We need a low-voltage AC servo motor with a holding brake and an absolute encoder, for makers of battery carts, lifts and small mobile robots. They run 48 V packs and now gear down mains-type motors that don't suit them. We'd make it on our own motor lines, about 20,000 a year, so tooling is fine if it pays back. Aim for a factory cost under 85 euros. Later we want weaker and stronger versions off as much of the same tooling as possible.

Ratings: 400 W, 1.27 N m at 3,000 rpm continuously, and 3.81 N m for 3 s up to 2,000 rpm. Our drive gives 12 A continuously and 40 A for 3 s, plus 24 V for the brake. The brake must hold rated torque with the power off. Position has to be known within a turn at switch-on, to 17 bits. The shaft takes 245 N sideways at the middle of the key and 70 N along it. Sealing is IP65, in air up to 40 °C, bolted to a 250 x 250 x 6 mm aluminium plate.

It has to fit the usual 60 mm servo face: pilot 50 h7 x 3, four 5.5 mm holes on a 70 mm circle. The shaft is 14 h6, reaching 30 mm from the face, with a 5 x 5 x 20 key and an M5 thread 15 deep in its end. Behind the face there's 145 mm of length, and 85 mm of height over the cable outlets. Keep it under 1.8 kg. The drive's cables are 7 mm for power and brake and 6 mm for the encoder. Both must leave towards the mounting plate, as there's no room behind. Power cables get torn, so a service man must be able to swap one without opening the motor.

The designer's answer:

## What the ratings ask

At 3,000 rpm (314 rad/s), 1.27 N m is 399 W. Peak torque is three times that, so the magnetic circuit is sized for the peak and the cooling for the rated point.

The side load acts 17 mm ahead of the mounting face. With bearing centres 8 and 103.5 mm behind it, the front bearing carries 245 × 120.5 / 95.5 = 309 N and the rear one 64 N.

## Fitting motor, brake and encoder in 145 mm

From the front: flange, stator, brake, rear bearing, encoder. The body ends 130.5 mm behind the face.

| Choice | Taken | Alternative, and why it loses |
|---|---|---|
| Stator | 12 separate teeth, wound singly | One-piece ring: a needle must work through 2.4 mm slot openings and keep a free lane in each slot |
| Against cogging | Two magnet rows, 3° apart | Skewed magnets: dearer to grind |
| Main housing | Sawn extrusion | Casting: 1° of draft over 61 mm leaves 1.1 mm a side to bore out, and each motor length needs a die |
| Brake | Ahead of the rear bearing | Behind it: lining dust shares the encoder's chamber |
| Encoder | Magnet and sensor chip | Optical disc: needs clean assembly and costs more |

The 85 euro aim settles the magnets and the encoder.

## Getting the torque from 48 V

The rotor has ten poles. The stator bore is 34 mm, the stack 35 mm and the air gap 0.4 mm. Peak torque asks for a shear stress of 3.81 / (2π × 0.0168² × 0.035) = 61 kPa in the gap.

Each tooth has 30 turns. A phase has two parallel branches of two coils, so 60 turns in series. With 0.9 T assumed in the gap, flux per pole is 2 × 0.9 × 0.017 × 0.035 / 5 = 0.214 mWb. That gives 1.5 × 5 × 60 × 0.933 × 0.000214 × √2 ≈ 0.127 N m/A. Allowing for hot magnets, friction and saturation, I expect about 11 A rated and 35 A peak, still to be tested. With 24 turns the peak would need 35 × 30 / 24 = 44 A, beyond the drive. Back-EMF at 3,000 rpm is 0.127 × 314 / √3 ≈ 23 V rms between lines, or 33 V peak, which leaves 15 V for the winding's own drop.

Cogging repeats 60 times a turn, every 6°. The 3° offset sets the rows against each other. One rotor sheet serves both: its poles sit 1.5° off the driving tab, and the second pack is turned over.

## Heat

A phase has the resistance of one coil: 30 × 0.09 m × 0.0175 / 0.442 = 0.107 Ω cold. Hot, the copper loses 3 × 10.8² × 0.107 × 1.4 = 52 W. Iron, brake and friction add perhaps 22 W. On the given plate I estimate a rise of 56 K at the frame and 75 K in the winding. The stator is therefore shrunk into the aluminium housing with retaining compound, and the coils are impregnated.

## Twenty-four coil ends

Joining 24 wires by hand is slow and easy to get wrong. Each coil ends on two pins, and one ring-shaped board drops over them all. It forms the star and feeds the brake's socket.

## Shaft, bearings and brake

The front bearing is a 6003, fixed both ways by shoulders and circlips; it takes the 70 N. Together with the 309 N that is an equivalent load of 0.56 × 309 + 2.05 × 70 = 317 N. At a dynamic rating of about 6 kN, its life is (6000 / 317)³ million turns, about 38,000 h at 3,000 rpm. The rear 6001 slides against a wave washer, whose preload also shortens the front bearing's life; that must be worked out again with the spring's force. Between 20 and 96 °C an aluminium frame outgrows a steel shaft at the same temperature by 11 × 10⁻⁶ × 95.5 × 76 = 0.08 mm over the bearing span.

The shaft's highest bending stress is 245 × 18 / 242 ≈ 18 MPa, in the 13.5 mm relief just ahead of the front bearing. With 8 MPa of shear at peak torque and a notch factor of 3, that makes 3 × √(18² + 3 × 8²) = 68 MPa; C45 stands about 250 MPa in reversed bending. Diameters follow from the interface and assembly, not strength.

The seal runs on the shaft end's own 14 mm. A 16 mm track would keep its lip clear of the keyway in fitting, but would put a shoulder 5 mm ahead of the face, where the brief asks for 14 mm.

The bought brake closes by springs and holds 1.5 N m. It draws 7 W, or 0.3 A.

## Cables that leave forwards

Both outlets are elbows facing the flange. The encoder outlet sits 17.5 mm to the side of the power outlet, so its cable passes the power elbow with 3 mm to spare. The power elbow carries a plug: four screws free it with its cable. Both glands use the same type of nut.

## Pieces

| Piece | Material | Process and what it asks |
|---|---|---|
| Front flange, brake housing, encoder cover | A380 | Die-cast; draft, then machined seats |
| Stator housing | 6063-T6 | Extruded, sawn, bored; constant section |
| Stator and rotor sheets, 840 and 70 | M400-50A, 0.5 mm | Stamped and interlocked in the die |
| Shaft | C45 | Turned, milled, ground; reliefs at ground shoulders |
| Tooth insulators | PPS-GF40 | Moulded; stand soldering heat |
| Slot liners, coil shield | PEN | Die-cut film; liners creased |
| Terminal pins | Copper | Cold-headed, tinned |
| Balance rings; magnet hub | C260; C360 brass | Stamped; turned |
| Connection and encoder boards | FR4 | Etched |
| Encoder carrier, lead guard | PBT-GF30 | Moulded |
| Elbows, gland nuts | PA6-GF30 | Moulded, threads cut |
| Gland claws | PA6 | Moulded; fingers must bend |
| Gland sleeves, grommet | NBR | Pressed in a mould |
| Shaft cap | LDPE | Moulded |

Magnets, wire, brake, bearings, seals, connectors, fasteners and hot-surface signs are bought.

## Building and servicing it

The wound stator goes into the heated housing, and the power socket is soldered from the open rear. The finished rotor is pressed into the flange's bearing. The shaft seal follows over a thin fitting sleeve, which keeps the keyway's edges off its lip. The housing is lowered over the rotor: the 23 mm brake hub passes the 24.4 mm lead guard. The brake is bolted into the rear housing, which goes on as one unit, and four long M3 screws tie the stack to the flange. Encoder, cover and outlets follow.

An encoder cable change means taking off the rear cover. Disturbing the magnet hub or encoder board means storing the electrical zero again.

## Check against the brief

| Target | Verdict |
|---|---|
| 1.27 N m at 3,000 rpm, within 12 A | To be tested; about 11 A expected |
| 3.81 N m to 2,000 rpm, within 40 A | To be tested; 35 A expected |
| Brake holds 1.27 N m | 1.5 N m rated, 18% in hand; to be tested hot and worn |
| 17 bits within a turn | To be tested; 0.0027° a step. The sensor chip isn't in the model yet and must be chosen |
| 245 N and 70 N on the shaft | Met: 309 N at the front bearing, of about 3.2 kN static rating; 68 of 250 MPa in the shaft |
| IP65 | To be tested |
| 40 °C air, given plate | To be tested; winding about 115 °C |
| Servo face and shaft end | Met in size: pilot 50 × 3, four 5.5 mm holes on 70 mm, key 5 × 5 × 20, M5 × 15; the 14 mm diameter runs from the tip to 0.5 mm behind the face. Limits h7 and h6 must go on the drawings |
| 145 mm long, 85 mm high | Met, 130.5 and 76 mm |
| 1.8 kg | 1.5 to 1.6 kg estimated; to be weighed |
| Forward cables, power cable swap | Swap met: four screws. Both cables face the plate, but the power nut ends 34.5 mm from it, so its cable turns within a 31 mm radius; the cable's permitted bend must be checked |
| Other versions | Sheets and housing profile carry over; shaft, magnets, slot liners and tie screws change |
| 85 euros | Not costed; this and the tooling's payback at 20,000 a year must be worked out before release; served by the shared rotor sheet, straight magnets, magnetic encoder and common gland nut |

Weak spots:

- The winding runs at 5.4 / 0.442 = 12 A/mm², so the motor depends on its mounting plate. It has no temperature sensor; the drive must limit current over time, which the buyer has yet to confirm.
- A 3 s peak heats the 0.132 kg of copper by 550 W × 3 s / (0.132 × 385) = 32 K, so from full heat the winding reaches 115 + 32 = 147 °C. PET film, good for about 130 °C, would be passed by 17 K. Liners and coil shield are therefore of PEN film for 155 °C, which costs more; it has only 8 K in hand, which the heat test must confirm.
- The frame may reach 96 °C, close to what NBR seals stand for long (friction heats the shaft seal's lip further, so that seal must change to FKM), and too hot to touch. The stator housing therefore carries a hot-surface sign on each side, and the manual has the machine's maker fix a vented guard wherever hands can reach; the heat test must be run with such a guard on, as it hinders the cooling.
- Two power elbow screws sit in holes through the housing wall and rely on thread compound for sealing, which must be renewed at each cable change.

design.py (build123d, millimetres) builds the pieces and their assembly, and ends with product, the parts list, where each made piece names the folder of its shop programs. Its other words: bodies: what moves as one, the first standing still; joins: how the copies of a body hold; joints: a tree, each at 0 in the pose drawn; loose: taken away before the rest moves; cables: drawn only; order: each copy with the way it comes from, and how far; show: about six seconds of the product at work; stands: false if it is held, hung or bolted down; mounted: what a wall, door or bench holds; in_place: wound, tied or threaded where it sits; yearly: how many are made in a year; spec: the ratings, loads, sizes and flows of such a product; drives: what moves each axis; tools: tool points with their payload. Part 1 of 2:

FILE: design.py
"""Low-voltage AC servo motor: 60 mm flange, 400 W, 48 V, holding brake, 17-bit absolute encoder.

Round pieces are built along their own z, which points from the shaft end to the rear; their y is up.
Names that end in _at are distances behind the flange face.
"""
import functools
from math import cos, degrees, radians, sin, tan

from build123d import *


# ---- Frame
half = 30
housing_at, brake_housing_at, cover_at, length = 7.5, 68.5, 108.5, 130.5
housing_l, brake_housing_l, cover_l = brake_housing_at - housing_at, cover_at - brake_housing_at, length - cover_at
lobe, barrel_r, lobe_edge_r, lobe_root_r = 20, 30.5, 1, 1.5
screw_pcr, tie_angle, cover_screw_angle = 31, 149, 121  # two pinwheels of four screws
m3_clear, dowel_d, dowel_clear, dowel_l, dowel_hole_l, chip_room = 3.4, 2, 2.1, 6, 3.5, 0.6  # dowels ISO 2338
stock, lead_in, play = 0.4, 0.4, 0.02  # machining stock on castings; chamfer of seats; a spigot's clearance a side
shut_off = 3.5  # lean of the walls beside which the halves of a mould meet
cord, gland_depth, gland_l = 1, 0.8, 1.3  # O-rings of the housing joints

# ---- Front flange (60 mm servo face: pilot 50 h7 x 3, four holes of 5.5 on a circle of 70)
flange_corner_r, flange_draft = 5, 2
edge_break = 0.3  # on the rim and the mounting holes, front and rear
pilot_r, pilot_l, mount_pcr, mount_d = 25, 3, 35, 5.5
pocket_r0, pocket_r1, pocket_depth, rib_w, rib_angle = 17.2, 21.4, 2.5, 2.2, 90
seal_r, seal_l, seal_land_r = 15, 4, 14.3  # lip seal 14 x 30 x 4; it runs on the shaft's end
seal_at = 0.3 - pilot_l
front_bearing, front_bearing_at = (17, 35, 10), 3  # 6003
bore_clip_at = front_bearing_at + front_bearing[2]
bore_clip_r, bore_clip_t, bore_clip_bevel = 18.5, 1.5, 15  # bevelled circlip 35 x 1.5: it wedges the outer ring against its shoulder
bore_groove_r, bore_groove_at = 18.9, bore_clip_at - 0.2  # room for the clip to take up the play
flange_hub_r, flange_hub_at, trough_r, trough_at = 20.7, 15.8, 24.2, 4.5
front_spigot_r, spigot_l = 26.5, 3
tie_l, tie_thread_l = 106, 5.3

# ---- Stator: 12 teeth
teeth, sheet_t, stack_l, stack_at = 12, 0.5, 35, 20.5
sheets = round(stack_l / sheet_t)
stator_r, stator_bore_r, shrink_fit, stator_shoulder_r = 27.5, 17, 0.045, 27  # a side; a third of it is left at 120 C
yoke_x, shoe_x, tooth_half, slot_gap = 24.6, 17.7, 2.1, 1.2
tongue_r, tongue_pcr, weld_notch_r = 0.5, 26.4, 0.3
lock_d, lock_h, lock_grip, tooth_locks = 1.5, 0.2, 0.01, ((19.5, 0), (24.5, 0))  # half-sheared dimples, by which the die joins the sheets to a pack
notch_x, notch_w, clock_pin_l, clock_pin_r, clock_pin_at = 26.75, 2.1, 4, 26.9, 52.5  # a dowel under the power elbow runs in the top tooth's notch
pegs, peg_hole_d, peg_l = ((25.8, 2.6), (25.8, -2.6)), 1.2, 1.5
liner_t, liner_legs = 0.2, (1.9, 4.2)
coil_x0, coil_x1, coil_half = shoe_x + liner_t, yoke_x - liner_t, tooth_half + liner_t
saddle_t, saddle_r, cheek_t, cheek_half = 0.8, 0.7, 0.9, 3.8
insulator_r, pin_boss_h, pin_boss_half, post_half, rear_cheek_h = 27, 3, 5.5, 1.1, 5
front_insulator_r, front_wall_h, front_cheek_h = 26.6, 4.4, 3.4
pin_d, pin_l, pin_point, pin_x, pin_y, pin_depth = 1.1, 6, 0.25, 25.45, 2.6, 2.05
wire_d, coil_layers = 0.8, ((0, 8), (0.5, 7), (0, 8), (2.5, 5), (6, 2))  # over the enamel; first place and turns of each layer
shield_r, shield_t = 24.2, 0.25
post_h = rear_cheek_h + shield_t
ring_board_r0, ring_board_r1, board_t, pin_hole_d = 13.3, 27.1, 1.2, 1.4
ring_board_at = stack_at + stack_l + post_h
ring_board_back = ring_board_at + board_t
board_notch_r, board_notch_angle = 1.5, 255  # clocks the stator in the gripper
tails, tail_t, tail_stand = ((3.9, 2), (1.2, 2), (-1.5, 2), (-3.5, 0.6), (-4.7, 0.6)), 0.6, 1.5  # U, V, W, brake, brake: place across and width; height over the board
strip_y, strip_l = 20.2, 4.2  # the terminals on which the power socket's tails are soldered
guard_r, guard_flange_r, guard_t, guard_gap = 12.2, 14.2, 1, 0.7  # keeps the brake's lead off the shaft
brake_socket_x, brake_socket_y = -19.3, -3
extruded_bore_r = 26.1

# ---- Rotor: 10 poles in two rows
poles, row_offset, row_l = 10, 3, stack_l / 2
core_r, core_bore_r, core_rib_w, core_rib_h = 13.45, 8, 0.8, 0.5
tab_w, tab_x = 3, 7.2
magnet_t, magnet_edge_t, magnet_gap, glue_t, band_t = 3, 1.6, 0.55, 0.03, 0.15
balance_r, balance_bore_r, balance_t, balance_pcr, balance_hole_d, balance_holes = 16.2, 8.05, 2, 11.2, 2, 10

# ---- Shaft (end: 14 h6 x 30, key DIN 6885 A 5 x 5 x 20, M5 x 15)
tip_at, end_r, track_end_at, key_angle = -30, 7, 0.5, 20
key_w, key_l, key_at, keyway_floor = 5, 20, -27, 4
end_thread_d, end_thread_l, centre_r = 5, 15, 1.5
shaft_clip_r, shaft_clip_t, groove_w, relief = 8.1, 1, 1.1, 0.25  # DIN 471 17 x 1
collar_r, core_seat_at, core_seat_end_at, waist_r = 9.5, stack_at - balance_t, 58, 7.8
brake_seat_r, brake_hub_at, brake_hub_l, brake_key_l = 7, 71, 16, 10
rear_bearing, rear_bearing_at = (12, 28, 8), 99.5  # 6001
stub_r, stub_at, shaft_end_at, flat_x, flat_l = 4, 109.5, 115.2, 3.5, 3.7
bearing_fit, core_fit, tab_way_x = 0.005, 0.01, 7.05  # interference a side; floor of the core's keyway

# ---- Brake housing and brake
body_draft, core_draft = 0.5, 1.3
brake_room_r, rear_wall_t, rear_spigot_r, platform_at = 25.7, 3, 26, 112
brake_face_at, rear_hub_r, centre_hole_r, brake_face_r = 98, 17, 10, 24.4
brake_pcr, brake_screws, brake_boss_w, brake_well_r, brake_screw_at = 20, 4, 10, 3.2, 102
brake_r, brake_bore_r, brake_pilot_l = 24, 12, 1
field_l, armature_t, disc_t, plate_t, brake_gap, disc_r = 15.5, 3.4, 3, 2.4, 0.1, 19
brake_hub_r, brake_hub_af, brake_lead_r = 11.5, 19, 22.6
shim_t, wave_t = 0.3, 0.3
seat_floor_at = platform_at - rear_wall_t
cover_screw_l, cover_thread_l = 25, 9.3

# ---- Encoder
encoder_pcr, encoder_screw_l, encoder_thread_l, encoder_boss_r = 17, 16, 6.6, 3.4
hub_r, hub_l, hub_bore_l, hub_web_r, set_screw_at, set_screw_l = 7.5, 9, 6, 2, 113.6, 4
sense_magnet_r, sense_magnet_l = 3, 2.5
carrier_r, carrier_h, carrier_t, carrier_pilot_l, carrier_boss_r = 21.4, 8.5, 1.6, 1.5, 2.8
encoder_board_r, encoder_hole_d = 20, 2.7
socket_x, socket_y, encoder_ways = -1.5, 3, 5  # on the board's back with its mouth down
socket_pitch, socket_deep, socket_high, plug_in, plug_l = 2, 9.4, 6.4, 6, 3.5  # Molex DuraClik, for encoder and brake
encoder_board_at = platform_at + carrier_h

# ---- Encoder cover
cover_half = half - brake_housing_l * tan(radians(body_draft))
cover_lobe, cover_narrow_lobe, cover_wide_lobe, cover_barrel_r, cover_edge_r = 19.7, 18.2, 21, 29.3, 2.2
cover_draft, cover_wall, cover_end_r = 1, 1.8, 1.4
head_room_r, tie_room_r, tie_pocket_l, cover_screw_seat = 3.2, 3.1, 5, 16.7
cover_seat_y, cover_seat_r = 28.8, 2.2

# ---- Outlets
power_at, power_y, power_size, power_screws = 56.5, -4, (20, 23, 14.4), (8, 9.5)
power_crown = 1.2
power_room, power_room_r, rebate_w = (16.2, 13, 11.9), 3.2, 1.3
power_flange, power_flange_r, slip = (16, 14, 2), 3.4, 0.1  # the socket's flange is the inner wall of the O-ring's groove
plug_play = 0.4  # the plug hangs so far short of home, and the socket's flange is as clear, so that the elbow bears on its base and O-ring alone
window_at, window_size, window_r = 61.4, (11.8, 6), 1.6
earth_x, earth_y, lug_t = -4, -3.2, 1  # from the elbow's middle
power_boss, power_boss_x, lead_plug_x = (6, 8.8, 6), 3.6, -3  # where plug and socket mate; the plug's cable face
grommet_t, grommet_flange_t, grommet_grip, grommet_l = 0.75, 0.8, 0.1, 8.5
signal_at, signal_y, signal_size, signal_screws = 121, 13.5, (16, 14.4, 17), (4.5, 5)
signal_front, signal_back, signal_half = 8.5, 5.4, 6.5
signal_hole_d, signal_ring_d = 6, 7
elbow_base_t, elbow_wall, elbow_draft, flute_r, m2_clear, m2_thread_l = 2.7, 2, 1, 2.45, 2.3, 3.2
neck_d, neck_pitch, neck_l, neck_bore_r = 11, 0.75, 5.2, 3.7  # M11 x 0.75
neck_relief_r, neck_relief_at, neck_relief_l = 5, 0.3, 1.2
power_neck, signal_neck = (power_size[0] / 2, 7.7), (signal_front, 10)  # front face and height of the axis
power_bore, signal_bore = (*power_neck, 3, neck_bore_r, neck_bore_r), (*signal_neck, 6.5, 1.6, 3.2)  # depth, half the width behind the jacket, and radius
sleeve_r, sleeve_l, sleeve_grip, sleeve_squeeze = 4.25, 3.9, 0.3, 0.25  # tight on the jacket, and pressed on the neck's end
claw_r, claw_l, claw_ring_l, claw_bend_z, claw_bite, claw_land, fingers, cone_angle = 5.05, 5.1, 1.4, 3, 0.25, 0.4, 6, 24
nut_collar_l, nut_hex_l, nut_l, nut_gap = 3.7, 4, 11, 1  # tight at 0.6 N m, with the gap left to draw up on a thin cable
nut_collar_r, nut_af, nut_nose_r, nut_ribs, nut_thread_l = 6.7, 13.2, 5.5, 24, 5.4
power_cable_d, signal_cable_d, core_d, thin_core_d, bundle_d = 7, 6, 2, 1.2, 2.4
power_plug_size, power_plug_pitch, signal_plug_size, signal_plug_pitch = (30, 24, 17), 7.5, (24, 14, 14), 4.2

# ---- Shaft cap
cap_at, cap_l, cap_wall, cap_collar_r, cap_draft, cap_grip = -5, 26.5, 0.9, 12.4, 0.5, 0.12

# ---- Hot-surface signs, one on each side of the stator housing
sign_r, sign_t, sign_at = 14.4, 0.15, 38

UP = (Align.CENTER, Align.CENTER, Align.MIN)
DOWN = (Align.CENTER, Align.CENTER, Align.MAX)
CUT = Mode.SUBTRACT
OVER = Rot(180, 0, 0)


def slope(angle):
    return tan(radians(angle))


def polar(r, angle):
    return r * cos(radians(angle)), r * sin(radians(angle))


def circle_of(r, count, first=0):
    return [polar(r, first + 360 * k / count) for k in range(count)]


def four(x, y):
    return [(-x, -y), (x, -y), (x, y), (-x, y)]


def at_z(points, z):
    return [(x, y, z) for x, y in points]


tie_holes = circle_of(screw_pcr, 4, tie_angle)
cover_holes = circle_of(screw_pcr, 4, cover_screw_angle)
dowel_hole = cover_holes[0]
mount_holes = circle_of(mount_pcr, 4, 45)
brake_holes = circle_of(brake_pcr, brake_screws)
encoder_holes = circle_of(encoder_pcr, 4, 45)[1:]  # the lead passes the fourth place
tooth_angles = [90 + 360 * k / teeth for k in range(teeth)]


def outline(corners, plane=Plane.XY):
    """A sketch through corners (x, y) or (x, y, radius)."""
    with BuildSketch(plane) as sketch:
        Polygon(*[c[:2] for c in corners], align=None)
        for x, y, radius in (c for c in corners if len(c) > 2):
            fillet(sketch.vertices().sort_by_distance((x, y, 0))[0], radius)
    return sketch.sketch


def section(corners):
    """Half a section through the axis, from corners (radius, z)."""
    return outline(corners, Plane.XZ)


def room(profile):
    """The section of what a tool takes out along an inside profile."""
    return section([(0, profile[0][1]), *profile, (0, profile[-1][1])])


def skin(profile):
    """The section of what a tool takes off along an outside profile."""
    return section([(2 * half, profile[0][1]), *profile, (2 * half, profile[-1][1])])


def drafted(sketch, amount, angle):
    """A level sketch, extruded along z and narrowing by the draft angle."""
    with BuildPart() as part:
        for face in sketch.faces():
            with BuildPart() as prism:
                extrude(face, amount, dir=(0, 0, 1))
                draft([f for f in prism.faces() if abs(f.normal_at().Z) < 0.01], Plane((0, 0, face.center().Z), z_dir=(0, 0, amount)), angle)
    return part.part


def body_section(across, lobes, barrel, edge_r, z=0):
    """A barrel with four flat faces; lobes: how far each face reaches to its right and left, from +x round."""
    with BuildSketch(Plane.XY.offset(z)) as sketch:
        Circle(barrel)
        Rectangle(2 * across, 2 * across, mode=Mode.INTERSECT)
        for k, (right, left) in enumerate(lobes):
            Polygon((0, -right), (across, -right), (across, left), (0, left), align=None, rotation=90 * k)
        fillet([v for v in sketch.vertices() if Vector(v).length > barrel + 1], edge_r)
        fillet([v for v in sketch.vertices() if Vector(v).length < barrel + 1], lobe_root_r)
    return sketch.sketch


def head_rooms(holes, r, z):
    """Room for the screw heads at these holes, open to the outside."""
    with BuildSketch(Plane.XY.offset(z)) as sketch:
        for x, y in holes:
            with Locations((x + (5 - r) * x / abs(x), y + (5 - r) * y / abs(y))):
                RectangleRounded(10, 10, r)
    return sketch.sketch


def drilled(d, depth):
    """The section of a blind hole that goes down from z = 0, with its drill's point."""
    return section([(0, 0), (d / 2, 0), (d / 2, -depth), (0, -depth - d / 2 * slope(20))])


def tapped(d, pitch, depth):
    """A blind thread that goes down from z = 0, over its core hole."""
    with BuildPart() as hole:
        revolve(drilled(d - pitch, depth + 1.6 * pitch))
        Cylinder(d / 2, depth, align=DOWN)
    return hole.part


def dowel_seat():
    """A reamed blind hole that goes down from z = 0."""
    with BuildPart() as hole:
        Cylinder(dowel_d / 2, dowel_hole_l, align=DOWN)
        Cylinder(dowel_d / 2 - 0.075, dowel_hole_l + chip_room, align=DOWN)
    return hole.part


def dowel_socket():
    """The drilled hole that slips over a dowel's free end."""
    with BuildPart() as hole:
        revolve(drilled(dowel_clear, dowel_hole_l))
    return hole.part


# ---------------------------------------------------------------- Front flange
flange_rear_skin = [(front_spigot_r - play - lead_in - 0.5, housing_at + spigot_l + 0.5), (front_spigot_r - play, housing_at + spigot_l - lead_in), (front_spigot_r - play, housing_at)]
flange_rear_room = [(front_bearing[1] / 2 + 2 * lead_in, flange_hub_at + lead_in), (front_bearing[1] / 2, flange_hub_at - lead_in), (front_bearing[1] / 2, front_bearing_at),
                    (seal_land_r, front_bearing_at), (seal_land_r, -pilot_l - 0.5)]
flange_front_skin = [(pilot_r - 0.7, -pilot_l - 0.4), (pilot_r, -pilot_l + 0.3), (pilot_r, 0)]
flange_front_room = [(seal_r + 2 * lead_in, -pilot_l - lead_in), (seal_r, -pilot_l + lead_in), (seal_r, seal_at + seal_l), (seal_land_r - 0.5, seal_at + seal_l)]


def bevel_at(r):
    """The rear flank of the circlip's groove, on which the clip's bevel bears."""
    return r, bore_clip_at + bore_clip_t - (r - front_bearing[1] / 2) * slope(bore_clip_bevel)


@functools.cache
def flange_casting():
    parting = housing_at + stock
    seat_r, mouth_r = front_bearing[1] / 2 - stock, mount_d / 2 + edge_break + stock
    with BuildPart() as part:
        with BuildSketch(Plane.XY.offset(parting)):
            RectangleRounded(2 * half, 2 * half, flange_corner_r)
        extrude(amount=-parting - stock, taper=flange_draft)
        # the front edges are cast with chamfers, of which facing leaves the edge break
        chamfer(part.faces().sort_by(Axis.Z)[0].edges(), stock + edge_break)
        # pilot, spigot and bearing hub
        revolve(section([(0, -pilot_l), (pilot_r + 0.3, -pilot_l), (pilot_r + 0.45, -stock, 0.8), (front_spigot_r + 2, -stock), (front_spigot_r + 2, parting), (front_spigot_r + 0.45, parting, 0.8), (front_spigot_r + 0.3, housing_at + spigot_l),
                         (trough_r + 0.4, housing_at + spigot_l), (trough_r, parting), (flange_hub_r + 0.4, parting), (flange_hub_r, flange_hub_at), (0, flange_hub_at)]))
        revolve(section([(trough_r, parting), (trough_r - 0.25, trough_at, 1), (flange_hub_r + 0.65, trough_at, 1), (flange_hub_r + 0.4, parting)]), mode=CUT)
        # cored bore
        revolve(room([(seat_r + 0.15, flange_hub_at), (seat_r - 0.45, front_bearing_at + stock, 0.8), (seal_land_r - stock, front_bearing_at + stock), (seal_land_r + 0.1, -pilot_l)]), mode=CUT)
        # three pockets in the pilot
        with BuildSketch(Plane.XY.offset(-pilot_l)) as pockets:
            Circle(pocket_r1)
            Circle(pocket_r0, mode=CUT)
            with PolarLocations(pocket_r0, 3, rib_angle):
                Rectangle(pocket_r0, rib_w, mode=CUT)
            fillet(pockets.vertices(), 1)
        extrude(amount=pocket_depth, taper=6, mode=CUT)
        fillet(part.edges().filter_by_position(Axis.Z, pocket_depth - pilot_l - 0.01, pocket_depth - pilot_l + 0.01).filter_by(lambda e: (e @ 0).length < pilot_r), 0.6)
        # cored leads of the mounting holes
        with Locations(*at_z(mount_holes, -stock)):
            Cone(mount_d / 2 - 0.25, mount_d / 2 - 0.75, parting + stock, align=UP, mode=CUT)
            Cone(mouth_r, 0, mouth_r, align=UP, mode=CUT)
    return part.part


def make_front_flange():
    with BuildPart() as part:
        add(flange_casting())
        for turned in (skin(flange_rear_skin), room(flange_rear_room), skin(flange_front_skin), room(flange_front_room)):
            revolve(turned, mode=CUT)
        revolve(room([(bore_groove_r, bore_groove_at), bevel_at(bore_groove_r), bevel_at(seal_r)]), mode=CUT)
        with Locations(*mount_holes):
            Hole(mount_d / 2)
        chamfer(part.edges().filter_by_position(Axis.Z, housing_at - 0.01, housing_at + 0.01).filter_by(lambda e: (e @ 0).length > half), edge_break)
        with Locations(*at_z(tie_holes, housing_at)):
            add(tapped(3, 0.5, tie_thread_l), mode=CUT)
        with Locations((*dowel_hole, housing_at)):
            add(dowel_seat(), mode=CUT)
    return part.part


# ---------------------------------------------------------------- Stator housing
def gland_mouth(r, z, way):
    """The mouth of a seat of radius r at the face z, with its O-ring's room; way: the sign of z that leads in."""
    return [(r + gland_depth + 0.8, z - way * 0.5), (r + gland_depth, z + way * 0.3), (r + gland_depth, z + way * gland_l), (r + 0.3, z + way * gland_l), (r, z + way * (gland_l + 0.3))]


housing_rear_room = [*gland_mouth(stator_r, housing_l, -1), (stator_r, stack_at - housing_at), (stator_shoulder_r, stack_at - housing_at), (stator_shoulder_r, spigot_l + 2),
                     (front_spigot_r, spigot_l + 1), (front_spigot_r, 0.8)]
housing_front_room = gland_mouth(front_spigot_r, 0, 1)
power_holes = [(power_y + y, power_at + x - housing_at) for x, y in four(*power_screws)]  # across, along
earth_hole, clock_hole = (power_y + earth_y, power_at + earth_x - housing_at), (0, clock_pin_at - housing_at)


def housing_section():
    with BuildSketch() as sketch:
        add(body_section(half, [(lobe, lobe)] * 4, barrel_r, lobe_edge_r))
        Circle(extruded_bore_r, mode=CUT)
    return sketch.sketch


def top_of(y):
    """The plane of a top face: its x is across, its y points to the front."""
    return Plane((0, y, 0), x_dir=(1, 0, 0), z_dir=(0, 1, 0))


def make_stator_housing():
    with BuildPart() as part:
        extrude(housing_section(), housing_l)
        revolve(room(housing_rear_room), mode=CUT)
        revolve(room(housing_front_room), mode=CUT)
        with Locations(*tie_holes):
            Hole(m3_clear / 2)
        with BuildSketch(top_of(half)):
            with Locations((power_y, housing_at - window_at)):
                RectangleRounded(*window_size, window_r)  # seat of the power socket
            with Locations((earth_hole[0], -earth_hole[1])):
                Circle(3 / 2)  # M3 for the earth lug
            with Locations((clock_hole[0], -clock_hole[1])):
                Circle(dowel_d / 2)  # reamed for the pin that clocks the stator
            with Locations(*[(x, -z) for x, z in power_holes if abs(x) < 10]):
                Circle(2 / 2)  # M2 through the thin wall, closed by its screw and thread compound
        extrude(amount=-8, mode=CUT)
        with Locations(*[top_of(half) * Pos(x, -z) for x, z in power_holes if abs(x) > 10]):
            add(tapped(2, 0.4, m2_thread_l), mode=CUT)
        with Locations(Pos(*dowel_hole) * OVER):
            add(dowel_socket(), mode=CUT)
        with Locations((*dowel_hole, housing_l)):
            add(dowel_seat(), mode=CUT)
    return part.part


# ---------------------------------------------------------------- Brake housing, with the rear bearing's seat
brake_face, seat_floor, platform = brake_face_at - brake_housing_at, seat_floor_at - brake_housing_at, platform_at - brake_housing_at
brake_front_skin = [(stator_r - play - 0.7, -spigot_l - 0.4), (stator_r - play, -spigot_l + 0.3), (stator_r - play, 0)]
brake_front_room = [(brake_face_r, brake_face - 1.5), (brake_face_r, brake_face), (rear_bearing[1] / 2 + lead_in, brake_face), (rear_bearing[1] / 2 + 0.005, brake_face + lead_in),
                    (rear_bearing[1] / 2 + 0.005, seat_floor), (centre_hole_r, seat_floor), (centre_hole_r, platform + 1)]
brake_rear_skin = [(rear_spigot_r - play - lead_in, platform), (rear_spigot_r - play, platform - lead_in), (rear_spigot_r - play, brake_housing_l)]


@functools.cache
def brake_housing_casting():
    seat_r, deep_r = rear_bearing[1] / 2 - stock, brake_room_r - (spigot_l + brake_housing_l - 3) * slope(core_draft)
    boss_l = seat_floor - brake_face + stock + 0.5
    with BuildPart() as part:
        add(drafted(body_section(half, [(lobe, lobe)] * 4, barrel_r, lobe_edge_r, -stock), brake_housing_l + 2 * stock, body_draft))
        revolve(section([(0, -spigot_l), (stator_r + 0.3, -spigot_l), (stator_r + 0.45, -stock, 0.8), (stator_r + 1.5, -stock), (stator_r + 1.5, brake_housing_l + stock),
                         (rear_spigot_r + 0.45, brake_housing_l + stock, 0.8), (rear_spigot_r + 0.3, platform + stock), (0, platform + stock)]))
        revolve(room([(brake_room_r, -spigot_l), (deep_r, brake_housing_l - 3, 2), (deep_r - 3, seat_floor, 2), (rear_hub_r, seat_floor)]), mode=CUT)
        # bearing hub, four bosses for the brake and three for the encoder
        with BuildSketch(Plane.XY.offset(seat_floor + 0.5)):
            Circle(rear_hub_r + 0.6)
            with PolarLocations(brake_pcr, brake_screws):
                Rectangle(12, brake_boss_w + 1.2)
            Circle(rear_spigot_r - 0.2, mode=Mode.INTERSECT)
        extrude(amount=-boss_l, taper=3)
        with Locations(*at_z(encoder_holes, seat_floor + 0.5)):
            Cone(encoder_boss_r, encoder_boss_r + 0.4, 6.5, align=DOWN)
        # cored seat and screw wells
        revolve(room([(seat_r + 0.15, brake_face - stock), (seat_r - 0.4, seat_floor - stock, 0.8), (centre_hole_r - 0.55, seat_floor - stock), (centre_hole_r - 0.25, platform + stock)]), mode=CUT)
        with Locations(*at_z(brake_holes, brake_screw_at - brake_housing_at)):
            Cone(brake_well_r, brake_well_r + 0.55, platform_at + stock - brake_screw_at, align=UP, mode=CUT)
    return part.part


def make_brake_housing():
    with BuildPart() as part:
        add(brake_housing_casting())
        for turned in (skin(brake_front_skin), room(brake_front_room), skin(brake_rear_skin)):
            revolve(turned, mode=CUT)
        split(bisect_by=Plane.XY.offset(platform), keep=Keep.BOTTOM)
        with Locations(*tie_holes, *brake_holes):
            Hole(m3_clear / 2)
        with Locations(*at_z(cover_holes, brake_housing_l)):
            add(tapped(3, 0.5, cover_thread_l), mode=CUT)
        with Locations(*at_z(encoder_holes, platform)):
            add(tapped(2.5, 0.45, encoder_thread_l), mode=CUT)
        with Locations(Pos(*dowel_hole) * OVER):
            add(dowel_socket(), mode=CUT)
    return part.part


# ---------------------------------------------------------------- Encoder cover
cover_room = [*gland_mouth(rear_spigot_r, 0, 1), (rear_spigot_r, platform_at - cover_at + 0.5), (rear_spigot_r - 1, platform_at - cover_at + 1.5)]
signal_holes = [(signal_y + y, signal_at + x - cover_at) for x, y in four(*signal_screws)]  # across, along
cover_seat = (signal_y - signal_size[1] / 2 - 0.3, signal_at - cover_at - signal_front - 0.3)  # near front corner of the elbow's milled seat


def tie_pockets():
    """What the tie screws' heads take out of the cover's front."""
    return drafted(head_rooms(tie_holes, tie_room_r, tie_pocket_l), -tie_pocket_l - stock, -shut_off)


@functools.cache
def cover_casting():
    lobes = [(cover_narrow_lobe, cover_wide_lobe), (cover_wide_lobe, cover_lobe), (cover_narrow_lobe, cover_lobe), (cover_narrow_lobe, cover_lobe)]  # wider under the elbow, yet clear of a 6 mm driver
    mouth_r, depth = rear_spigot_r - stock, cover_l - cover_wall
    with BuildPart() as part:
        add(drafted(body_section(cover_half, lobes, cover_barrel_r, cover_edge_r, -stock), cover_l + stock, cover_draft))
        fillet(part.faces().sort_by(Axis.Z)[-1].edges(), cover_end_r)
        revolve(section([(0, -stock), (mouth_r, -stock), (mouth_r - depth * slope(2.2), depth, 2), (0, depth)]), mode=CUT)
        add(tie_pockets(), mode=CUT)
        add(drafted(head_rooms(cover_holes, head_room_r, cover_screw_seat), cover_l - cover_screw_seat, -3), mode=CUT)
    return part.part


def make_encoder_cover():
    with BuildPart() as part:
        add(cover_casting())
        split(bisect_by=Plane.XY, keep=Keep.TOP)
        revolve(room(cover_room), mode=CUT)
        with Locations(*cover_holes):
            Hole(m3_clear / 2)
        with BuildSketch(top_of(cover_seat_y)):
            with Locations((cover_seat[0], -cover_seat[1])):
                RectangleRounded(30, 30, cover_seat_r, align=(Align.MIN, Align.MAX))
        extrude(amount=1, mode=CUT)
        with BuildSketch(top_of(cover_seat_y)):
            with Locations((signal_y, cover_at - signal_at)):
                Circle(signal_hole_d / 2)
        extrude(amount=-12, mode=CUT)
        with Locations(*[top_of(cover_seat_y) * Pos(x, -z) for x, z in signal_holes]):
            add(tapped(2, 0.4, m2_thread_l), mode=CUT)
    return part.part


# ---------------------------------------------------------------- Outlets: x along the motor, z up from the seat
def elbow_plan(front, back, side, screws, chamfer_l, edge_r):
    """An elbow's body seen from above, with a flute for each screw."""
    with BuildSketch(Plane.XY.offset(elbow_base_t)) as sketch:
        with Locations(((back - front) / 2, 0)):
            Rectangle(front + back, 2 * side)
        chamfer(sketch.vertices(), chamfer_l)
        with Locations(*four(*screws)):
            Circle(flute_r, mode=CUT)
        fillet([v for v in sketch.vertices() if any(abs((Vector(v) - Vector(p)).length - flute_r) < 0.01 for p in four(*screws))], edge_r)
    return sketch.sketch


def neck_plane(front, height):
    """Its z is the neck's axis, outward from the elbow's front face."""
    return Plane((-front, 0, height), x_dir=(0, 0, 1), z_dir=(-1, 0, 0))


def neck(front, height):
    with BuildPart() as part:
        revolve(section([(0, -0.6), (neck_d / 2, -0.6), (neck_d / 2, neck_l - 0.5), (neck_d / 2 - 0.5, neck_l), (0, neck_l)]))
    return neck_plane(front, height) * part.part


def neck_relief(front, height):
    """The groove in which a neck's thread runs out."""
    return neck_plane(front, height) * Pos(0, 0, neck_relief_at) * make_ring(neck_relief_r, neck_d / 2 + 0.5, neck_relief_l)


def neck_bore(front, height, depth, way_half, jacket_r):
    """The way through a neck; behind the jacket's end it narrows to a slot for the cores."""
    taper = slope(0.6)
    with BuildPart() as part:
        revolve(room([(jacket_r - (depth + neck_l) * taper, -depth), (jacket_r, neck_l)]))
        for side in (-1, 1):
            extrude(outline([(side * (way_half - depth * taper), -depth), (side * way_half, 0.5), (side * neck_d, 0.5), (side * neck_d, -depth)], Plane.YZ), neck_d, both=True, mode=CUT)
    return neck_plane(front, height) * part.part


def flange_outline(grow, z=0):
    """The power socket's flange seen from above, so much larger all round."""
    with BuildSketch(Plane.XY.offset(z)) as sketch:
        RectangleRounded(power_flange[0] + 2 * grow, power_flange[1] + 2 * grow, power_flange_r + grow)
    return sketch.sketch


def power_elbow_room():
    """The hollows that open downward: the plug's room, the recess over the socket's flange, the O-ring's groove and two pockets that keep the walls even."""
    with BuildPart() as part:
        with BuildSketch():
            RectangleRounded(*power_room[:2], power_room_r)
        extrude(amount=power_room[2] + plug_play, taper=elbow_draft)
        extrude(flange_outline(slip), power_flange[2] + plug_play)
        extrude(flange_outline(rebate_w), gland_depth)
        with BuildSketch():
            with GridLocations(0, 2 * (power_screws[1] + 0.2), 1, 2):
                RectangleRounded(7, 1.4, 0.6)
        extrude(amount=9, taper=elbow_draft * 0.6)
    return part.part


def power_elbow_moulding():
    long, wide, high = power_size
    with BuildPart() as part:
        with BuildSketch():
            RectangleRounded(long + 0.1, wide + 0.1, 2)
        extrude(amount=elbow_base_t, taper=elbow_draft)
        add(drafted(elbow_plan(long / 2, long / 2, wide / 2, power_screws, 3.2, 1.1), high - elbow_base_t, elbow_draft))
        with BuildSketch(Plane.YZ):  # crowned top
            crown_r = (wide / 2) ** 2 / (2 * power_crown)
            with Locations((0, high - 0.1 - crown_r)):
                Circle(crown_r)
        extrude(amount=long, both=True, mode=Mode.INTERSECT)
        fillet(part.faces().sort_by(Axis.Z)[-1].edges(), 0.6)
        add(neck(*power_neck))
        add(power_elbow_room(), mode=CUT)
        add(neck_bore(*power_bore), mode=CUT)
        with Locations(*four(*power_screws)):
            Cylinder(m2_clear / 2, elbow_base_t, align=UP, mode=CUT)
    return part.part


def make_power_elbow():
    with BuildPart() as part:
        add(power_elbow_moulding())
        add(neck_relief(*power_neck), mode=CUT)
    return part.part


def signal_elbow_room():
    with BuildPart() as part:
        top = signal_size[2] - elbow_wall
        revolve(section([(0, 0), (signal_ring_d / 2 + 1.1, 0), (signal_ring_d / 2 + 1.1, gland_depth), (signal_hole_d / 2 + 0.2, gland_depth), (signal_hole_d / 2 - 0.05, top, 1), (0, top)]))
    return part.part


def signal_elbow_moulding():
    long, wide, high = signal_size
    with BuildPart() as part:
        with BuildSketch():
            with Locations(((long / 2 - signal_front - 0.05) / 2, 0)):
                RectangleRounded(long / 2 + signal_front + 0.05, wide, 2)
        extrude(amount=elbow_base_t, taper=elbow_draft)
        add(drafted(elbow_plan(signal_front, signal_back, signal_half, signal_screws, 2.6, 0.65), high - elbow_base_t, elbow_draft))
        fillet(part.faces().sort_by(Axis.Z)[-1].edges(), 0.35)
        add(neck(*signal_neck))
        add(signal_elbow_room(), mode=CUT)
        add(neck_bore(*signal_bore), mode=CUT)
        with Locations(*four(*signal_screws)):
            Cylinder(m2_clear / 2, elbow_base_t, align=UP, mode=CUT)
    return part.part


def make_signal_elbow():
    with BuildPart() as part:
        add(signal_elbow_moulding())
        add(neck_relief(*signal_neck), mode=CUT)
    return part.part


nut_core_r, nut_core_l, nut_cone_z = (neck_d - neck_pitch) / 2, nut_thread_l + 1.6 * neck_pitch, neck_l + claw_bend_z - nut_gap
nut_cone_end = nut_cone_z + (claw_r - neck_bore_r) / slope(cone_angle)
nut_room = [(nut_core_r + 0.07, 0), (nut_core_r, nut_core_l), (claw_r, nut_cone_z), (neck_bore_r, nut_cone_end), (neck_bore_r, nut_l)]


def gland_nut_moulding():
    hex_end = nut_collar_l + nut_hex_l
    with BuildPart() as part:
        with BuildSketch(Plane.XY.offset(nut_collar_l), mode=Mode.PRIVATE) as collar:
            Circle(nut_collar_r)
            with PolarLocations(nut_collar_r - 0.1, nut_ribs):
                Circle(0.55)
        add(drafted(collar.sketch, -nut_collar_l, 0.6))
        with BuildSketch(Plane.XY.offset(nut_collar_l), mode=Mode.PRIVATE) as hexagon:
            RegularPolygon(nut_af / 2 + 0.05, 6, major_radius=False, rotation=30)
            fillet(hexagon.vertices(), 1.5)
        add(drafted(hexagon.sketch, nut_hex_l, 0.7))
        revolve(section([(0, hex_end), (nut_nose_r + 0.3, hex_end), (nut_nose_r, nut_l, 1.2), (0, nut_l)]))
        revolve(room(nut_room), mode=CUT)
    return part.part


def make_gland_nut():
    with BuildPart() as part:
        add(gland_nut_moulding())
        Cylinder(neck_d / 2, nut_thread_l, align=UP, mode=CUT)
    return part.part


def finger_r(cable_d, z):
    """The inside of a claw's fingers, so far from the neck's end."""
    return sleeve_r - (sleeve_r - cable_d / 2 + claw_bite) * (z - claw_bend_z) / (claw_l - claw_land - claw_bend_z)


def claw_room(cable_d):
    """It leans all along the slits, where the mould's halves meet."""
    root_r, bite_r = sleeve_r + (claw_bend_z - claw_ring_l) * slope(shut_off), cable_d / 2 - claw_bite
    with BuildPart() as part:
        revolve(room([(root_r + 0.02, 0), (root_r, claw_ring_l), (sleeve_r, claw_bend_z), (bite_r + claw_land * slope(shut_off), claw_l - claw_land), (bite_r, claw_l)]))
    return part.part


def gland_claw(cable_d):
    """A ring of fingers, as the nut's cone has closed them: they squeeze the sleeve, and their tips bite the jacket."""
    knee_r, tip_r = claw_r - 0.04, claw_r - (claw_l - claw_bend_z) * slope(cone_angle)
    with BuildPart() as part:
        revolve(room([(claw_r, 0), (knee_r, claw_bend_z + (claw_r - knee_r) / slope(cone_angle)), (tip_r, claw_l)]))
        add(claw_room(cable_d), mode=CUT)
        slit = outline([(-0.5, claw_ring_l), (0.5, claw_ring_l), (0.6, claw_l), (-0.6, claw_l)], Plane.XZ)
        for k in range(fingers // 2):
            extrude(Rot(0, 0, 360 * k / fingers) * slit, neck_d, both=True, mode=CUT)
    return part.part


def make_power_claw():
    return gland_claw(power_cable_d)


def make_signal_claw():
    return gland_claw(signal_cable_d)


def gland_sleeve(cable_d):
    bore_r = cable_d / 2 - sleeve_grip
    with BuildPart() as part:
        revolve(section([(bore_r, 0), (sleeve_r, 0), (sleeve_r, sleeve_squeeze + claw_bend_z + 0.2), (finger_r(cable_d, sleeve_l) + 0.15, sleeve_squeeze + sleeve_l), (bore_r, sleeve_squeeze + sleeve_l)]))
    return part.part


def make_power_sleeve():
    return gland_sleeve(power_cable_d)


def make_signal_sleeve():
    return gland_sleeve(signal_cable_d)


def make_signal_grommet():
    """Its z runs from its flange into the hole."""
    r = signal_hole_d / 2
    with BuildPart() as part:
        Cylinder(r + 0.4, grommet_flange_t, align=UP)
        Cylinder(r + grommet_grip, grommet_flange_t + grommet_l, align=UP)
        Hole(r - grommet_t)
    return part.part


# ---------------------------------------------------------------- Shaft cap: z from its collar to its closed end
def cap_section(grow):
    """Round the shaft and over the key, so much outside them."""
    r, top, flank = end_r + grow, keyway_floor + key_w + 0.3 + grow, 62
    touch = polar(r, flank)
    corner_y = (r - top * cos(radians(flank))) / sin(radians(flank))
    with BuildSketch() as sketch:
        Circle(r)
        add(outline([(0, 0), (touch[0], -touch[1]), (top, -corner_y, 1.5 + grow), (top, corner_y, 1.5 + grow), touch]))
    return sketch.sketch


def cap_room():
    """It narrows until its inner half grips the shaft."""
    depth = cap_l - cap_wall
    return drafted(cap_section(depth * slope(cap_draft) - cap_grip), depth, cap_draft)


def make_shaft_cap():
    with BuildPart() as part:
        add(drafted(cap_section(cap_wall + 0.2), cap_l, cap_draft))
        fillet(part.faces().sort_by(Axis.Z)[-1].edges(), 0.9)
        Cylinder(cap_collar_r, cap_wall, align=UP)
        fillet(part.faces().filter_by(Plane.XY).sort_by(Axis.Z)[1].inner_wires()[0].edges(), 0.6)
        add(cap_room(), mode=CUT)
    return part.part


# ---------------------------------------------------------------- Stator: x runs outward along a tooth
def slot_edge(x, gap):
    """Half the width of a tooth's sector at x, less a gap to its neighbour."""
    return (x * sin(radians(180 / teeth)) - gap) / cos(radians(180 / teeth))


def stator_section():
    side, outer_r = 180 / teeth, stator_r + shrink_fit
    flank = [(stator_bore_r - 1, slot_edge(stator_bore_r - 1, slot_gap)), (shoe_x, slot_edge(shoe_x, slot_gap), 0.3), (shoe_x, tooth_half, 2 * liner_t),
             (yoke_x, tooth_half, 2 * liner_t), (yoke_x, slot_edge(yoke_x, 0)), (half, slot_edge(half, 0))]
    with BuildSketch() as sketch:
        add(outline([*[(x, -y, *r) for x, y, *r in flank], *flank[::-1]]))
        with Locations(Rot(0, 0, 180)):
            Circle(outer_r, mode=Mode.INTERSECT)
            Circle(stator_bore_r, mode=CUT)
        with Locations(polar(tongue_pcr, side)):
            Circle(tongue_r)
        with Locations(polar(tongue_pcr, -side)):
            Circle(tongue_r + 0.02, mode=CUT)
        with Locations(polar(outer_r, side), polar(outer_r, -side)):
            Circle(weld_notch_r, mode=CUT)
        with Locations(*pegs):
            Circle(peg_hole_d / 2, mode=CUT)
        with Locations((notch_x, 0)):
            RectangleRounded(2, notch_w, 0.25, align=(Align.MIN, Align.CENTER), mode=CUT)
    return sketch.sketch


def lamination(sketch, locks):
    """A sheet with its dimples: each is a pit below and a stud above, which is tight in the next sheet's pit."""
    with BuildPart() as part:
        extrude(sketch, sheet_t)
        with Locations(*locks):
            Cylinder(lock_d / 2 - lock_grip, lock_h, align=UP, mode=CUT)
        with Locations(*at_z(locks, sheet_t)):
            Cylinder(lock_d / 2, lock_h, align=UP)
    return part.part


def make_stator_lamination():
    return lamination(stator_section(), tooth_locks)


def liner_section():
    t, (shoe_leg, yoke_leg) = liner_t, liner_legs
    return outline([(shoe_x, tooth_half, 2 * t), (yoke_x, tooth_half, 2 * t), (yoke_x, tooth_half + yoke_leg), (coil_x1, tooth_half + yoke_leg), (coil_x1, coil_half, t),
                    (coil_x0, coil_half, t), (coil_x0, tooth_half + shoe_leg), (shoe_x, tooth_half + shoe_leg)])


def make_slot_liner():
    with BuildPart() as part:
        extrude(liner_section(), stack_l / 2, both=True)
    return part.part


def insulator(cheek_h, wall_r, wall_h):
    """A saddle under the coil's end, between an inner cheek and an outer wall; two pegs locate it on the tooth."""
    with BuildPart() as part:
        extrude(outline([(-coil_half, 0), (coil_half, 0), (coil_half, saddle_t, saddle_r), (-coil_half, saddle_t, saddle_r)], Plane.YZ.offset(coil_x0 - 0.5)), coil_x1 - coil_x0 + 1)
        with BuildSketch(mode=Mode.PRIVATE) as cheek:
            with Locations((coil_x0 - cheek_t / 2, 0)):
                RectangleRounded(cheek_t, 2 * cheek_half, 0.3)
        add(drafted(cheek.sketch, cheek_h, 0.6))
        with BuildSketch(mode=Mode.PRIVATE) as wall:
            with Locations(Rot(0, 0, 180)):
                Circle(wall_r)
            with Locations((coil_x1, 0)):
                Rectangle(5, 2 * pin_boss_half, align=(Align.MIN, Align.CENTER), mode=Mode.INTERSECT)
            fillet(wall.vertices(), 0.4)
        add(drafted(wall.sketch, wall_h, 1))
        with Locations(*pegs):
            Cone(peg_hole_d / 2 - 0.1, peg_hole_d / 2 - 0.02, peg_l, align=DOWN)
    return part.part


def make_front_insulator():
    return insulator(front_cheek_h, front_insulator_r, front_wall_h)


def make_end_insulator():
    """The rear one: its wall holds the pins, and its cheek and post carry the connection board."""
    with BuildPart() as part:
        add(insulator(rear_cheek_h, insulator_r, pin_boss_h))
        with BuildSketch(Plane.XY.offset(pin_boss_h), mode=Mode.PRIVATE) as post:
            with Locations((pin_x + 0.2, 0)):
                RectangleRounded(2, 2 * post_half, 0.4)
        add(drafted(post.sketch, post_h - pin_boss_h, 1))
        with Locations(*at_z([(pin_x, pin_y), (pin_x, -pin_y)], pin_boss_h)):
            Cylinder(pin_d / 2 - 0.005, pin_depth, align=DOWN, mode=CUT)
        with Locations(*tooth_locks):
            Cylinder(lock_d / 2 + 0.1, lock_h + 0.02, align=UP, mode=CUT)
    return part.part


def make_terminal_pin():
    """Its lower end is knurled."""
    with BuildPart() as part:
        Cylinder(pin_d / 2, pin_l, align=UP)
        chamfer(part.edges().filter_by(GeomType.CIRCLE), pin_point)
    return part.part


def make_coil():
    """30 turns in five layers; both ends are wrapped round the pins."""
    rise, wire_r = wire_d * cos(radians(30)), wire_d / 2
    turns = [(coil_x0 + wire_r + 0.03 + wire_d * (first + k), saddle_r + wire_r + rise * layer) for layer, (first, count) in enumerate(coil_layers) for k in range(count)]
    end_z = stack_l / 2 + saddle_t - saddle_r
    with BuildSketch() as bundle:
        with Locations(*turns):
            Circle(wire_r + 0.01)
    winding = Face(bundle.faces()[0].outer_wire())
    corner_y = coil_half - saddle_r
    with BuildPart() as part:
        runs = [(corner_y, -end_z, 2 * end_z), (corner_y, end_z, 2 * corner_y), (-corner_y, end_z, 2 * end_z), (-corner_y, -end_z, 2 * corner_y)]
        for k, (y, z, run) in enumerate(runs):
            start = Pos(0, y, z) * Rot(90 * k, 0, 0)
            extrude(start * winding, run, dir=(0, -sin(radians(90 * k)), cos(radians(90 * k))))
            revolve(start * winding, Axis((0, y, z), (-1, 0, 0)), 90)
        for y in (pin_y, -pin_y):
            with Locations((pin_x, y, stack_l / 2 + pin_boss_h)):
                Box(pin_x - turns[-1][0] + 0.2, wire_d, wire_d, align=(Align.MAX, Align.CENTER, Align.MIN))
                Cylinder(pin_d / 2 + wire_d - 0.1, wire_d, align=UP)
                Cylinder(pin_d / 2, wire_d, align=UP, mode=CUT)
    return part.part


pin_places = [tuple(Vector(pin_x, y).rotate(Axis.Z, angle))[:2] for angle in tooth_angles for y in (pin_y, -pin_y)]  # each coil's start, then its end


def make_connection_board():
    with BuildPart() as part:
        with BuildSketch():
            Circle(ring_board_r1)
            Circle(ring_board_r0, mode=CUT)
            with Locations(*pin_places):
                Circle(pin_hole_d / 2, mode=CUT)
            with Locations(polar(ring_board_r1, board_notch_angle)):
                Circle(board_notch_r, mode=CUT)
        extrude(amount=board_t)
    return part.part


def make_coil_shield():
    """A film between the end turns and the connection board."""
    return make_ring(ring_board_r0, shield_r, shield_t)


def make_lead_guard():
    """Its z = 0 is the connection board's back; the tube ends just short of the brake."""
    seat_r, tube_l = ring_board_r0 - 0.05, brake_face_at + plate_z - guard_gap - ring_board_back
    with BuildPart() as part:
        revolve(section([(guard_r, -board_t), (seat_r - 0.3, -board_t), (seat_r, 0.3 - board_t), (seat_r, 0), (guard_flange_r, 0), (guard_flange_r, guard_t),
                         (guard_r + guard_t + 0.25, guard_t, 0.4), (guard_r + guard_t + 0.05, tube_l), (guard_r + 0.15, tube_l)]))
    return part.part


# ---------------------------------------------------------------- Rotor: x points to the keys
front_journal_r, rear_journal_r = front_bearing[0] / 2 + bearing_fit, rear_bearing[0] / 2 + bearing_fit
core_seat_r, hub_seat_r = core_bore_r + core_fit, brake_seat_r + bearing_fit
shaft_profile = [(end_r - 0.7, tip_at), (end_r, tip_at + 0.7), (end_r, track_end_at), (end_r - relief, track_end_at), (end_r - relief, track_end_at + 0.5),
                 (front_journal_r - 0.3, track_end_at + 0.5), (front_journal_r, track_end_at + 0.8), (front_journal_r, bore_clip_at),
                 (collar_r - 0.3, bore_clip_at), (collar_r, bore_clip_at + 0.3), (collar_r, core_seat_at - 0.3), (collar_r - 0.3, core_seat_at), (core_seat_r, core_seat_at),
                 (core_seat_r, core_seat_end_at), (waist_r, core_seat_end_at + 0.8), (waist_r, brake_hub_at), (hub_seat_r, brake_hub_at), (hub_seat_r, rear_bearing_at - 0.3),
                 (hub_seat_r - 0.3, rear_bearing_at), (rear_journal_r, rear_bearing_at), (rear_journal_r, stub_at - lead_in), (rear_journal_r - lead_in, stub_at),
                 (stub_r - 0.01, stub_at), (stub_r - 0.01, shaft_end_at - lead_in), (stub_r - 0.01 - lead_in, shaft_end_at)]
# front edge and floor radius: the circlip's groove, and the reliefs at the ground shoulders; the narrower one behind the seal is in the profile
shaft_grooves = [(front_bearing_at - groove_w, shaft_clip_r), (bore_clip_at - groove_w, front_bearing[0] / 2 - relief),
                 (core_seat_at, core_bore_r - relief), (brake_hub_at, brake_seat_r - relief), (rear_bearing_at, rear_bearing[0] / 2 - relief)]
# front end, rear end, width and floor
keyways = [(key_at, key_at + key_l, key_w, keyway_floor), (core_seat_at + 0.3, brake_hub_at + 2, tab_w, tab_way_x), (brake_hub_at + 1.5, brake_hub_at + 1.5 + brake_key_l, key_w, keyway_floor)]


def make_shaft():
    with BuildPart() as part:
        revolve(room(shaft_profile))
        for z, r in shaft_grooves:
            revolve(section([(r, z), (collar_r, z), (collar_r, z + groove_w), (r, z + groove_w)]), mode=CUT)
        for start, end, width, floor in keyways:
            with BuildSketch(Plane.YZ.offset(floor)):
                with Locations((0, (start + end) / 2)):
                    SlotOverall(end - start, width, rotation=90)
            extrude(amount=collar_r, mode=CUT)
        with Locations((flat_x, 0, shaft_end_at)):
            Box(2, 2 * stub_r, flat_l, align=(Align.MIN, Align.CENTER, Align.MAX), mode=CUT)
        with Locations(Pos(0, 0, tip_at) * OVER):
            add(tapped(end_thread_d, 0.8, end_thread_l), mode=CUT)
            Cone(end_thread_d / 2, end_thread_d / 2 + 0.5, 0.5 / slope(30), align=DOWN, mode=CUT)
        with Locations((0, 0, shaft_end_at)):
            Cone(0, centre_r, centre_r / slope(30), align=DOWN, mode=CUT)
    return part.part


def rotor_section():
    """The poles are half the rows' offset off the tab, so a stack that is turned over gives the second row."""
    with BuildSketch() as sketch:
        Circle(core_r)
        with PolarLocations(core_r, poles, 180 / poles + row_offset / 2):
            RectangleRounded(2 * core_rib_h, core_rib_w, 0.25)
        Circle(core_bore_r, mode=CUT)
        with Locations((tab_x, 0)):
            RectangleRounded(2, tab_w - 0.06, 0.25, align=(Align.MIN, Align.CENTER))
    return sketch.sketch


core_locks = circle_of(balance_pcr, balance_holes // 2)  # the studs of both packs point outward, into holes of the balance rings


def make_rotor_lamination():
    return lamination(rotor_section(), core_locks)


def make_magnet():
    def edge(r, way):
        return polar(r, way * (180 / poles - degrees(magnet_gap / r)))

    with BuildPart() as part:
        with BuildSketch():
            with BuildLine():
                ThreePointArc(edge(core_r + glue_t, -1), (core_r + glue_t, 0), edge(core_r + glue_t, 1))
                ThreePointArc(edge(core_r + magnet_edge_t, -1), (core_r + magnet_t, 0), edge(core_r + magnet_edge_t, 1))
                for way in (-1, 1):
                    Line(edge(core_r + glue_t, way), edge(core_r + magnet_edge_t, way))
            make_face()
        extrude(amount=row_l)
    return part.part


balance_places = circle_of(balance_pcr, balance_holes)


def make_balance_ring():
    with BuildPart() as part:
        with BuildSketch():
            Circle(balance_r)
            Circle(balance_bore_r, mode=CUT)
            with Locations(*balance_places):
                Circle(balance_hole_d / 2, mode=CUT)
        extrude(amount=balance_t)
    return part.part

# ---------------------------------------------------------------- Encoder
hub_room = [(stub_r + 0.3, 0), (stub_r, 0.3), (stub_r, hub_bore_l), (hub_web_r, hub_bore_l), (hub_web_r, hub_l - sense_magnet_l),
            (sense_magnet_r + play, hub_l - sense_magnet_l), (sense_magnet_r + play, hub_l - 0.3), (sense_magnet_r + play + 0.3, hub_l)]
hub_skin = [(hub_r - 0.3, 0), (hub_r, 0.3), (hub_r, hub_l - 0.3), (hub_r - 0.3, hub_l)]


def make_magnet_hub():
    with BuildPart() as part:
        revolve(section([*hub_skin, *hub_room[::-1]]))
        with BuildSketch(Plane.YZ):
            with Locations((0, set_screw_at - stub_at)):
                Circle(3 / 2)  # M3 set screw
        extrude(amount=hub_r, mode=CUT)
    return part.part


def make_encoder_carrier():
    pilot, ledge_r, seat_r = centre_hole_r - 0.05, encoder_board_r - 0.7, encoder_board_r + 0.1
    lip_z = carrier_h + board_t
    with BuildPart() as part:
        revolve(section([(pilot - 1.5, -carrier_pilot_l), (pilot - 0.3, -carrier_pilot_l), (pilot, 0.3 - carrier_pilot_l), (pilot, 0), (carrier_r, 0), (carrier_r - 0.2, lip_z), (seat_r + 0.05, lip_z),
                         (seat_r, carrier_h), (ledge_r + 0.15, carrier_h), (ledge_r, carrier_t, 0.8), (pilot - 1.4, carrier_t)]))
        with Locations(*at_z(encoder_holes, carrier_t - 0.1)):
            Cone(carrier_boss_r + 0.15, carrier_boss_r, carrier_h - carrier_t + 0.1, align=UP)
        with Locations(*encoder_holes):
            Cone(encoder_hole_d / 2 + 0.05, encoder_hole_d / 2 + 0.15, carrier_h, align=UP, mode=CUT)
    return part.part


def make_encoder_board():
    """Its parts stand on top, which faces the magnet; so its x is the motor's -x."""
    with BuildPart() as part:
        with BuildSketch():
            Circle(encoder_board_r)
            with Locations(*[(-x, y) for x, y in encoder_holes]):
                Circle(encoder_hole_d / 2, mode=CUT)
        extrude(amount=board_t)
    return part.part


# ---------------------------------------------------------------- Bought parts
def make_ring(inner_r, outer_r, high, edge=0):
    with BuildPart() as part:
        with BuildSketch():
            Circle(outer_r)
            Circle(inner_r, mode=CUT)
        extrude(amount=high)
        if edge:
            chamfer(part.edges().filter_by(GeomType.CIRCLE), edge)
    return part.part


def make_round(d, high, edge=0.2):
    with BuildPart() as part:
        Cylinder(d / 2, high, align=UP)
        chamfer(part.edges().filter_by(GeomType.CIRCLE), edge)
    return part.part


def make_bearing_rings(bore, outside, width):
    """Inner ring; outer ring with balls and seals."""
    split_r = bore / 2 + 0.16 * (outside - bore)
    with BuildPart() as outer:
        add(make_ring(split_r + 0.1, outside / 2, width, 0.3))
        for z in (0, width - 0.3):
            with Locations((0, 0, z)):
                Cylinder(outside / 2 - 0.14 * (outside - bore), 0.3, align=UP, mode=CUT)
    return make_ring(bore / 2, split_r, width, 0.3), outer.part


def make_socket_screw(d, long):
    """ISO 4762"""
    head_d, key_af = {2: (3.8, 1.5), 2.5: (4.5, 2), 3: (5.5, 2.5)}[d]
    with BuildPart() as part:
        revolve(room([(0.38 * d, -long), (d / 2, 0.12 * d - long), (d / 2, 0), (head_d / 2, 0), (head_d / 2, 0.9 * d), (head_d / 2 - 0.08 * d, d)]))
        with BuildSketch(Plane.XY.offset(d)):
            RegularPolygon(key_af / 2, 6, major_radius=False)
        extrude(amount=-0.55 * d, mode=CUT)
    return part.part


def make_pan_screw(long):
    """ISO 7045 M3"""
    with BuildPart() as part:
        revolve(room([(1.15, -long), (1.5, 0.36 - long), (1.5, 0), (2.8, 0), (2.8, 2.4, 1.4)]))
        with BuildSketch(Plane.XY.offset(2.4)):
            Rectangle(2.8, 0.7)
            Rectangle(0.7, 2.8)
        extrude(amount=-1.4, mode=CUT)
    return part.part


def make_set_screw():
    """ISO 4026 M3"""
    with BuildPart() as part:
        revolve(room([(1.15, -set_screw_l), (1.5, 0.36 - set_screw_l), (1.5, 0)]))
        with BuildSketch():
            RegularPolygon(0.75, 6, major_radius=False)
        extrude(amount=-1.2, mode=CUT)
    return part.part


def make_spring_washer(bore, outside, thick):
    with BuildPart() as part:
        add(make_ring(bore / 2, outside / 2, thick))
        Box(outside, 0.3, 2 * thick, align=(Align.MIN, Align.CENTER, Align.CENTER), mode=CUT)
    return part.part


def make_circlip(groove_r, width, lug_r, thick):
    """Seated in its groove. A positive width is a shaft's clip (DIN 471), a negative one a bore's (DIN 472)."""
    lug_pcr = groove_r + 0.9 * width
    lugs = [polar(lug_pcr, side * degrees(1.35 * lug_r / lug_pcr)) for side in (-1, 1)]
    with BuildPart() as part:
        with BuildSketch():
            if width < 0:
                Circle(groove_r)
            with Locations((-width / 5, 0)):
                Circle(groove_r + 0.8 * width, mode=Mode.ADD if width > 0 else CUT)
            with Locations(*lugs):
                Circle(lug_r)
                Circle(lug_r / 2, mode=CUT)
            if width > 0:
                Circle(groove_r, mode=CUT)
            Rectangle(half, lug_r, align=(Align.MIN, Align.CENTER), mode=CUT)
        extrude(amount=thick)
    return part.part


def make_bore_circlip():
    with BuildPart() as part:
        add(make_circlip(bore_clip_r, -3.4, 2.2, bore_clip_t))
        revolve(Pos(0, 0, -bore_clip_at) * skin([bevel_at(bore_groove_r), bevel_at(seal_r)]), mode=CUT)
    return part.part


def make_wave_washer():
    """Three waves, as fitted between the shim and the seat's floor."""
    rise, steps = seat_floor_at - rear_bearing_at - rear_bearing[2] - shim_t - wave_t, 6

    def cross(k):
        angle, z = 60 * k / steps, rise * (1 - cos(radians(180 * k / steps))) / 2
        return Face(Wire.make_polygon([(*polar(r, angle), z + up) for r, up in ((11, 0), (13.5, 0), (13.5, wave_t), (11, wave_t))]))

    with BuildPart() as part:
        for flank in range(6):
            loft([cross(steps * flank + k) for k in range(steps + 1)], ruled=True)
    return part.part


def make_o_ring(bore):
    with BuildPart() as part:
        Torus(bore / 2 + cord / 2, cord / 2)
    return part.part


def make_power_ring():
    """An O-ring as it lies stretched by 4% round the power socket's flange."""
    with BuildPart() as part:
        extrude(flange_outline(cord), cord / 2, both=True)
        extrude(flange_outline(0), cord / 2, both=True, mode=CUT)
        fillet(part.edges().filter_by(Plane.XY), 0.48 * cord)
    return part.part


def make_shaft_seal():
    lip_r = end_r
    with BuildPart() as part:
        revolve(section([(lip_r + 0.3, 0), (seal_r - 0.3, 0), (seal_r, 0.3), (seal_r, seal_l - 0.5), (seal_r - 0.3, seal_l), (seal_r - 1.4, seal_l), (seal_r - 1.4, 1.2, 0.5), (lip_r + 1.9, 1.2, 0.5),
                         (lip_r + 1.9, seal_l - 0.7), (lip_r + 0.6, seal_l - 0.7), (lip_r, seal_l - 1.3), (lip_r, seal_l - 1.7), (lip_r + 0.8, 1)]))
    return part.part


def make_key(long):
    with BuildPart() as part:
        with BuildSketch(Plane.YZ.offset(keyway_floor)):
            SlotOverall(long, key_w, rotation=90)
        extrude(amount=key_w)
        chamfer(part.edges().filter_by(Plane.YZ), 0.25)
    return part.part


armature_z = -field_l - armature_t  # the brake is built from its mounting face toward the front
disc_z = armature_z - brake_gap - disc_t
plate_z = disc_z - brake_gap - plate_t
brake_thread_l = 7.5


def make_brake_field():
    """Field body with its coil, armature, spacers and end plate."""
    with BuildPart() as part:
        revolve(section([(brake_bore_r, brake_pilot_l), (rear_bearing[1] / 2 - 0.3, brake_pilot_l), (rear_bearing[1] / 2 - play, brake_pilot_l - 0.3), (rear_bearing[1] / 2 - play, 0), (brake_r - 0.5, 0),
                         (brake_r, -0.5), (brake_r, 0.3 - field_l), (brake_r - 2, 0.3 - field_l), (brake_r - 2, -field_l), (brake_r, -field_l), (brake_r, armature_z), (brake_bore_r, armature_z)]))
        with Locations((0, 0, plate_z)):
            add(make_ring(brake_bore_r, brake_r, plate_t))
        with PolarLocations(brake_r - 2.5, 3, 30):
            with Locations((0, 0, armature_z)):
                Cylinder(2, armature_z - plate_z - plate_t, align=DOWN)
            with Locations((0, 0, plate_z)):
                add(make_socket_screw(2.5, 1), rotation=(180, 0, 0))
        with Locations((brake_r, 0, plate_z)):  # channel of the coil's leads
            Box(6, 5, -plate_z - field_l + 4, align=UP, mode=CUT)
        with Locations(*brake_holes):
            Cylinder(3 / 2, brake_thread_l, align=DOWN, mode=CUT)
    return part.part


def hub_square(grow):
    """The section of the brake's hub, with a corner toward the key."""
    with BuildSketch() as sketch:
        Rectangle(brake_hub_af + 2 * grow, brake_hub_af + 2 * grow, rotation=45)
        Circle(brake_hub_r + grow, mode=Mode.INTERSECT)
    return sketch.sketch


def make_brake_disc():
    """The friction disc floats on the hub's square."""
    with BuildPart() as part:
        Cylinder(disc_r, disc_t, align=UP)
        extrude(hub_square(0.03), disc_t, mode=CUT)
    return part.part
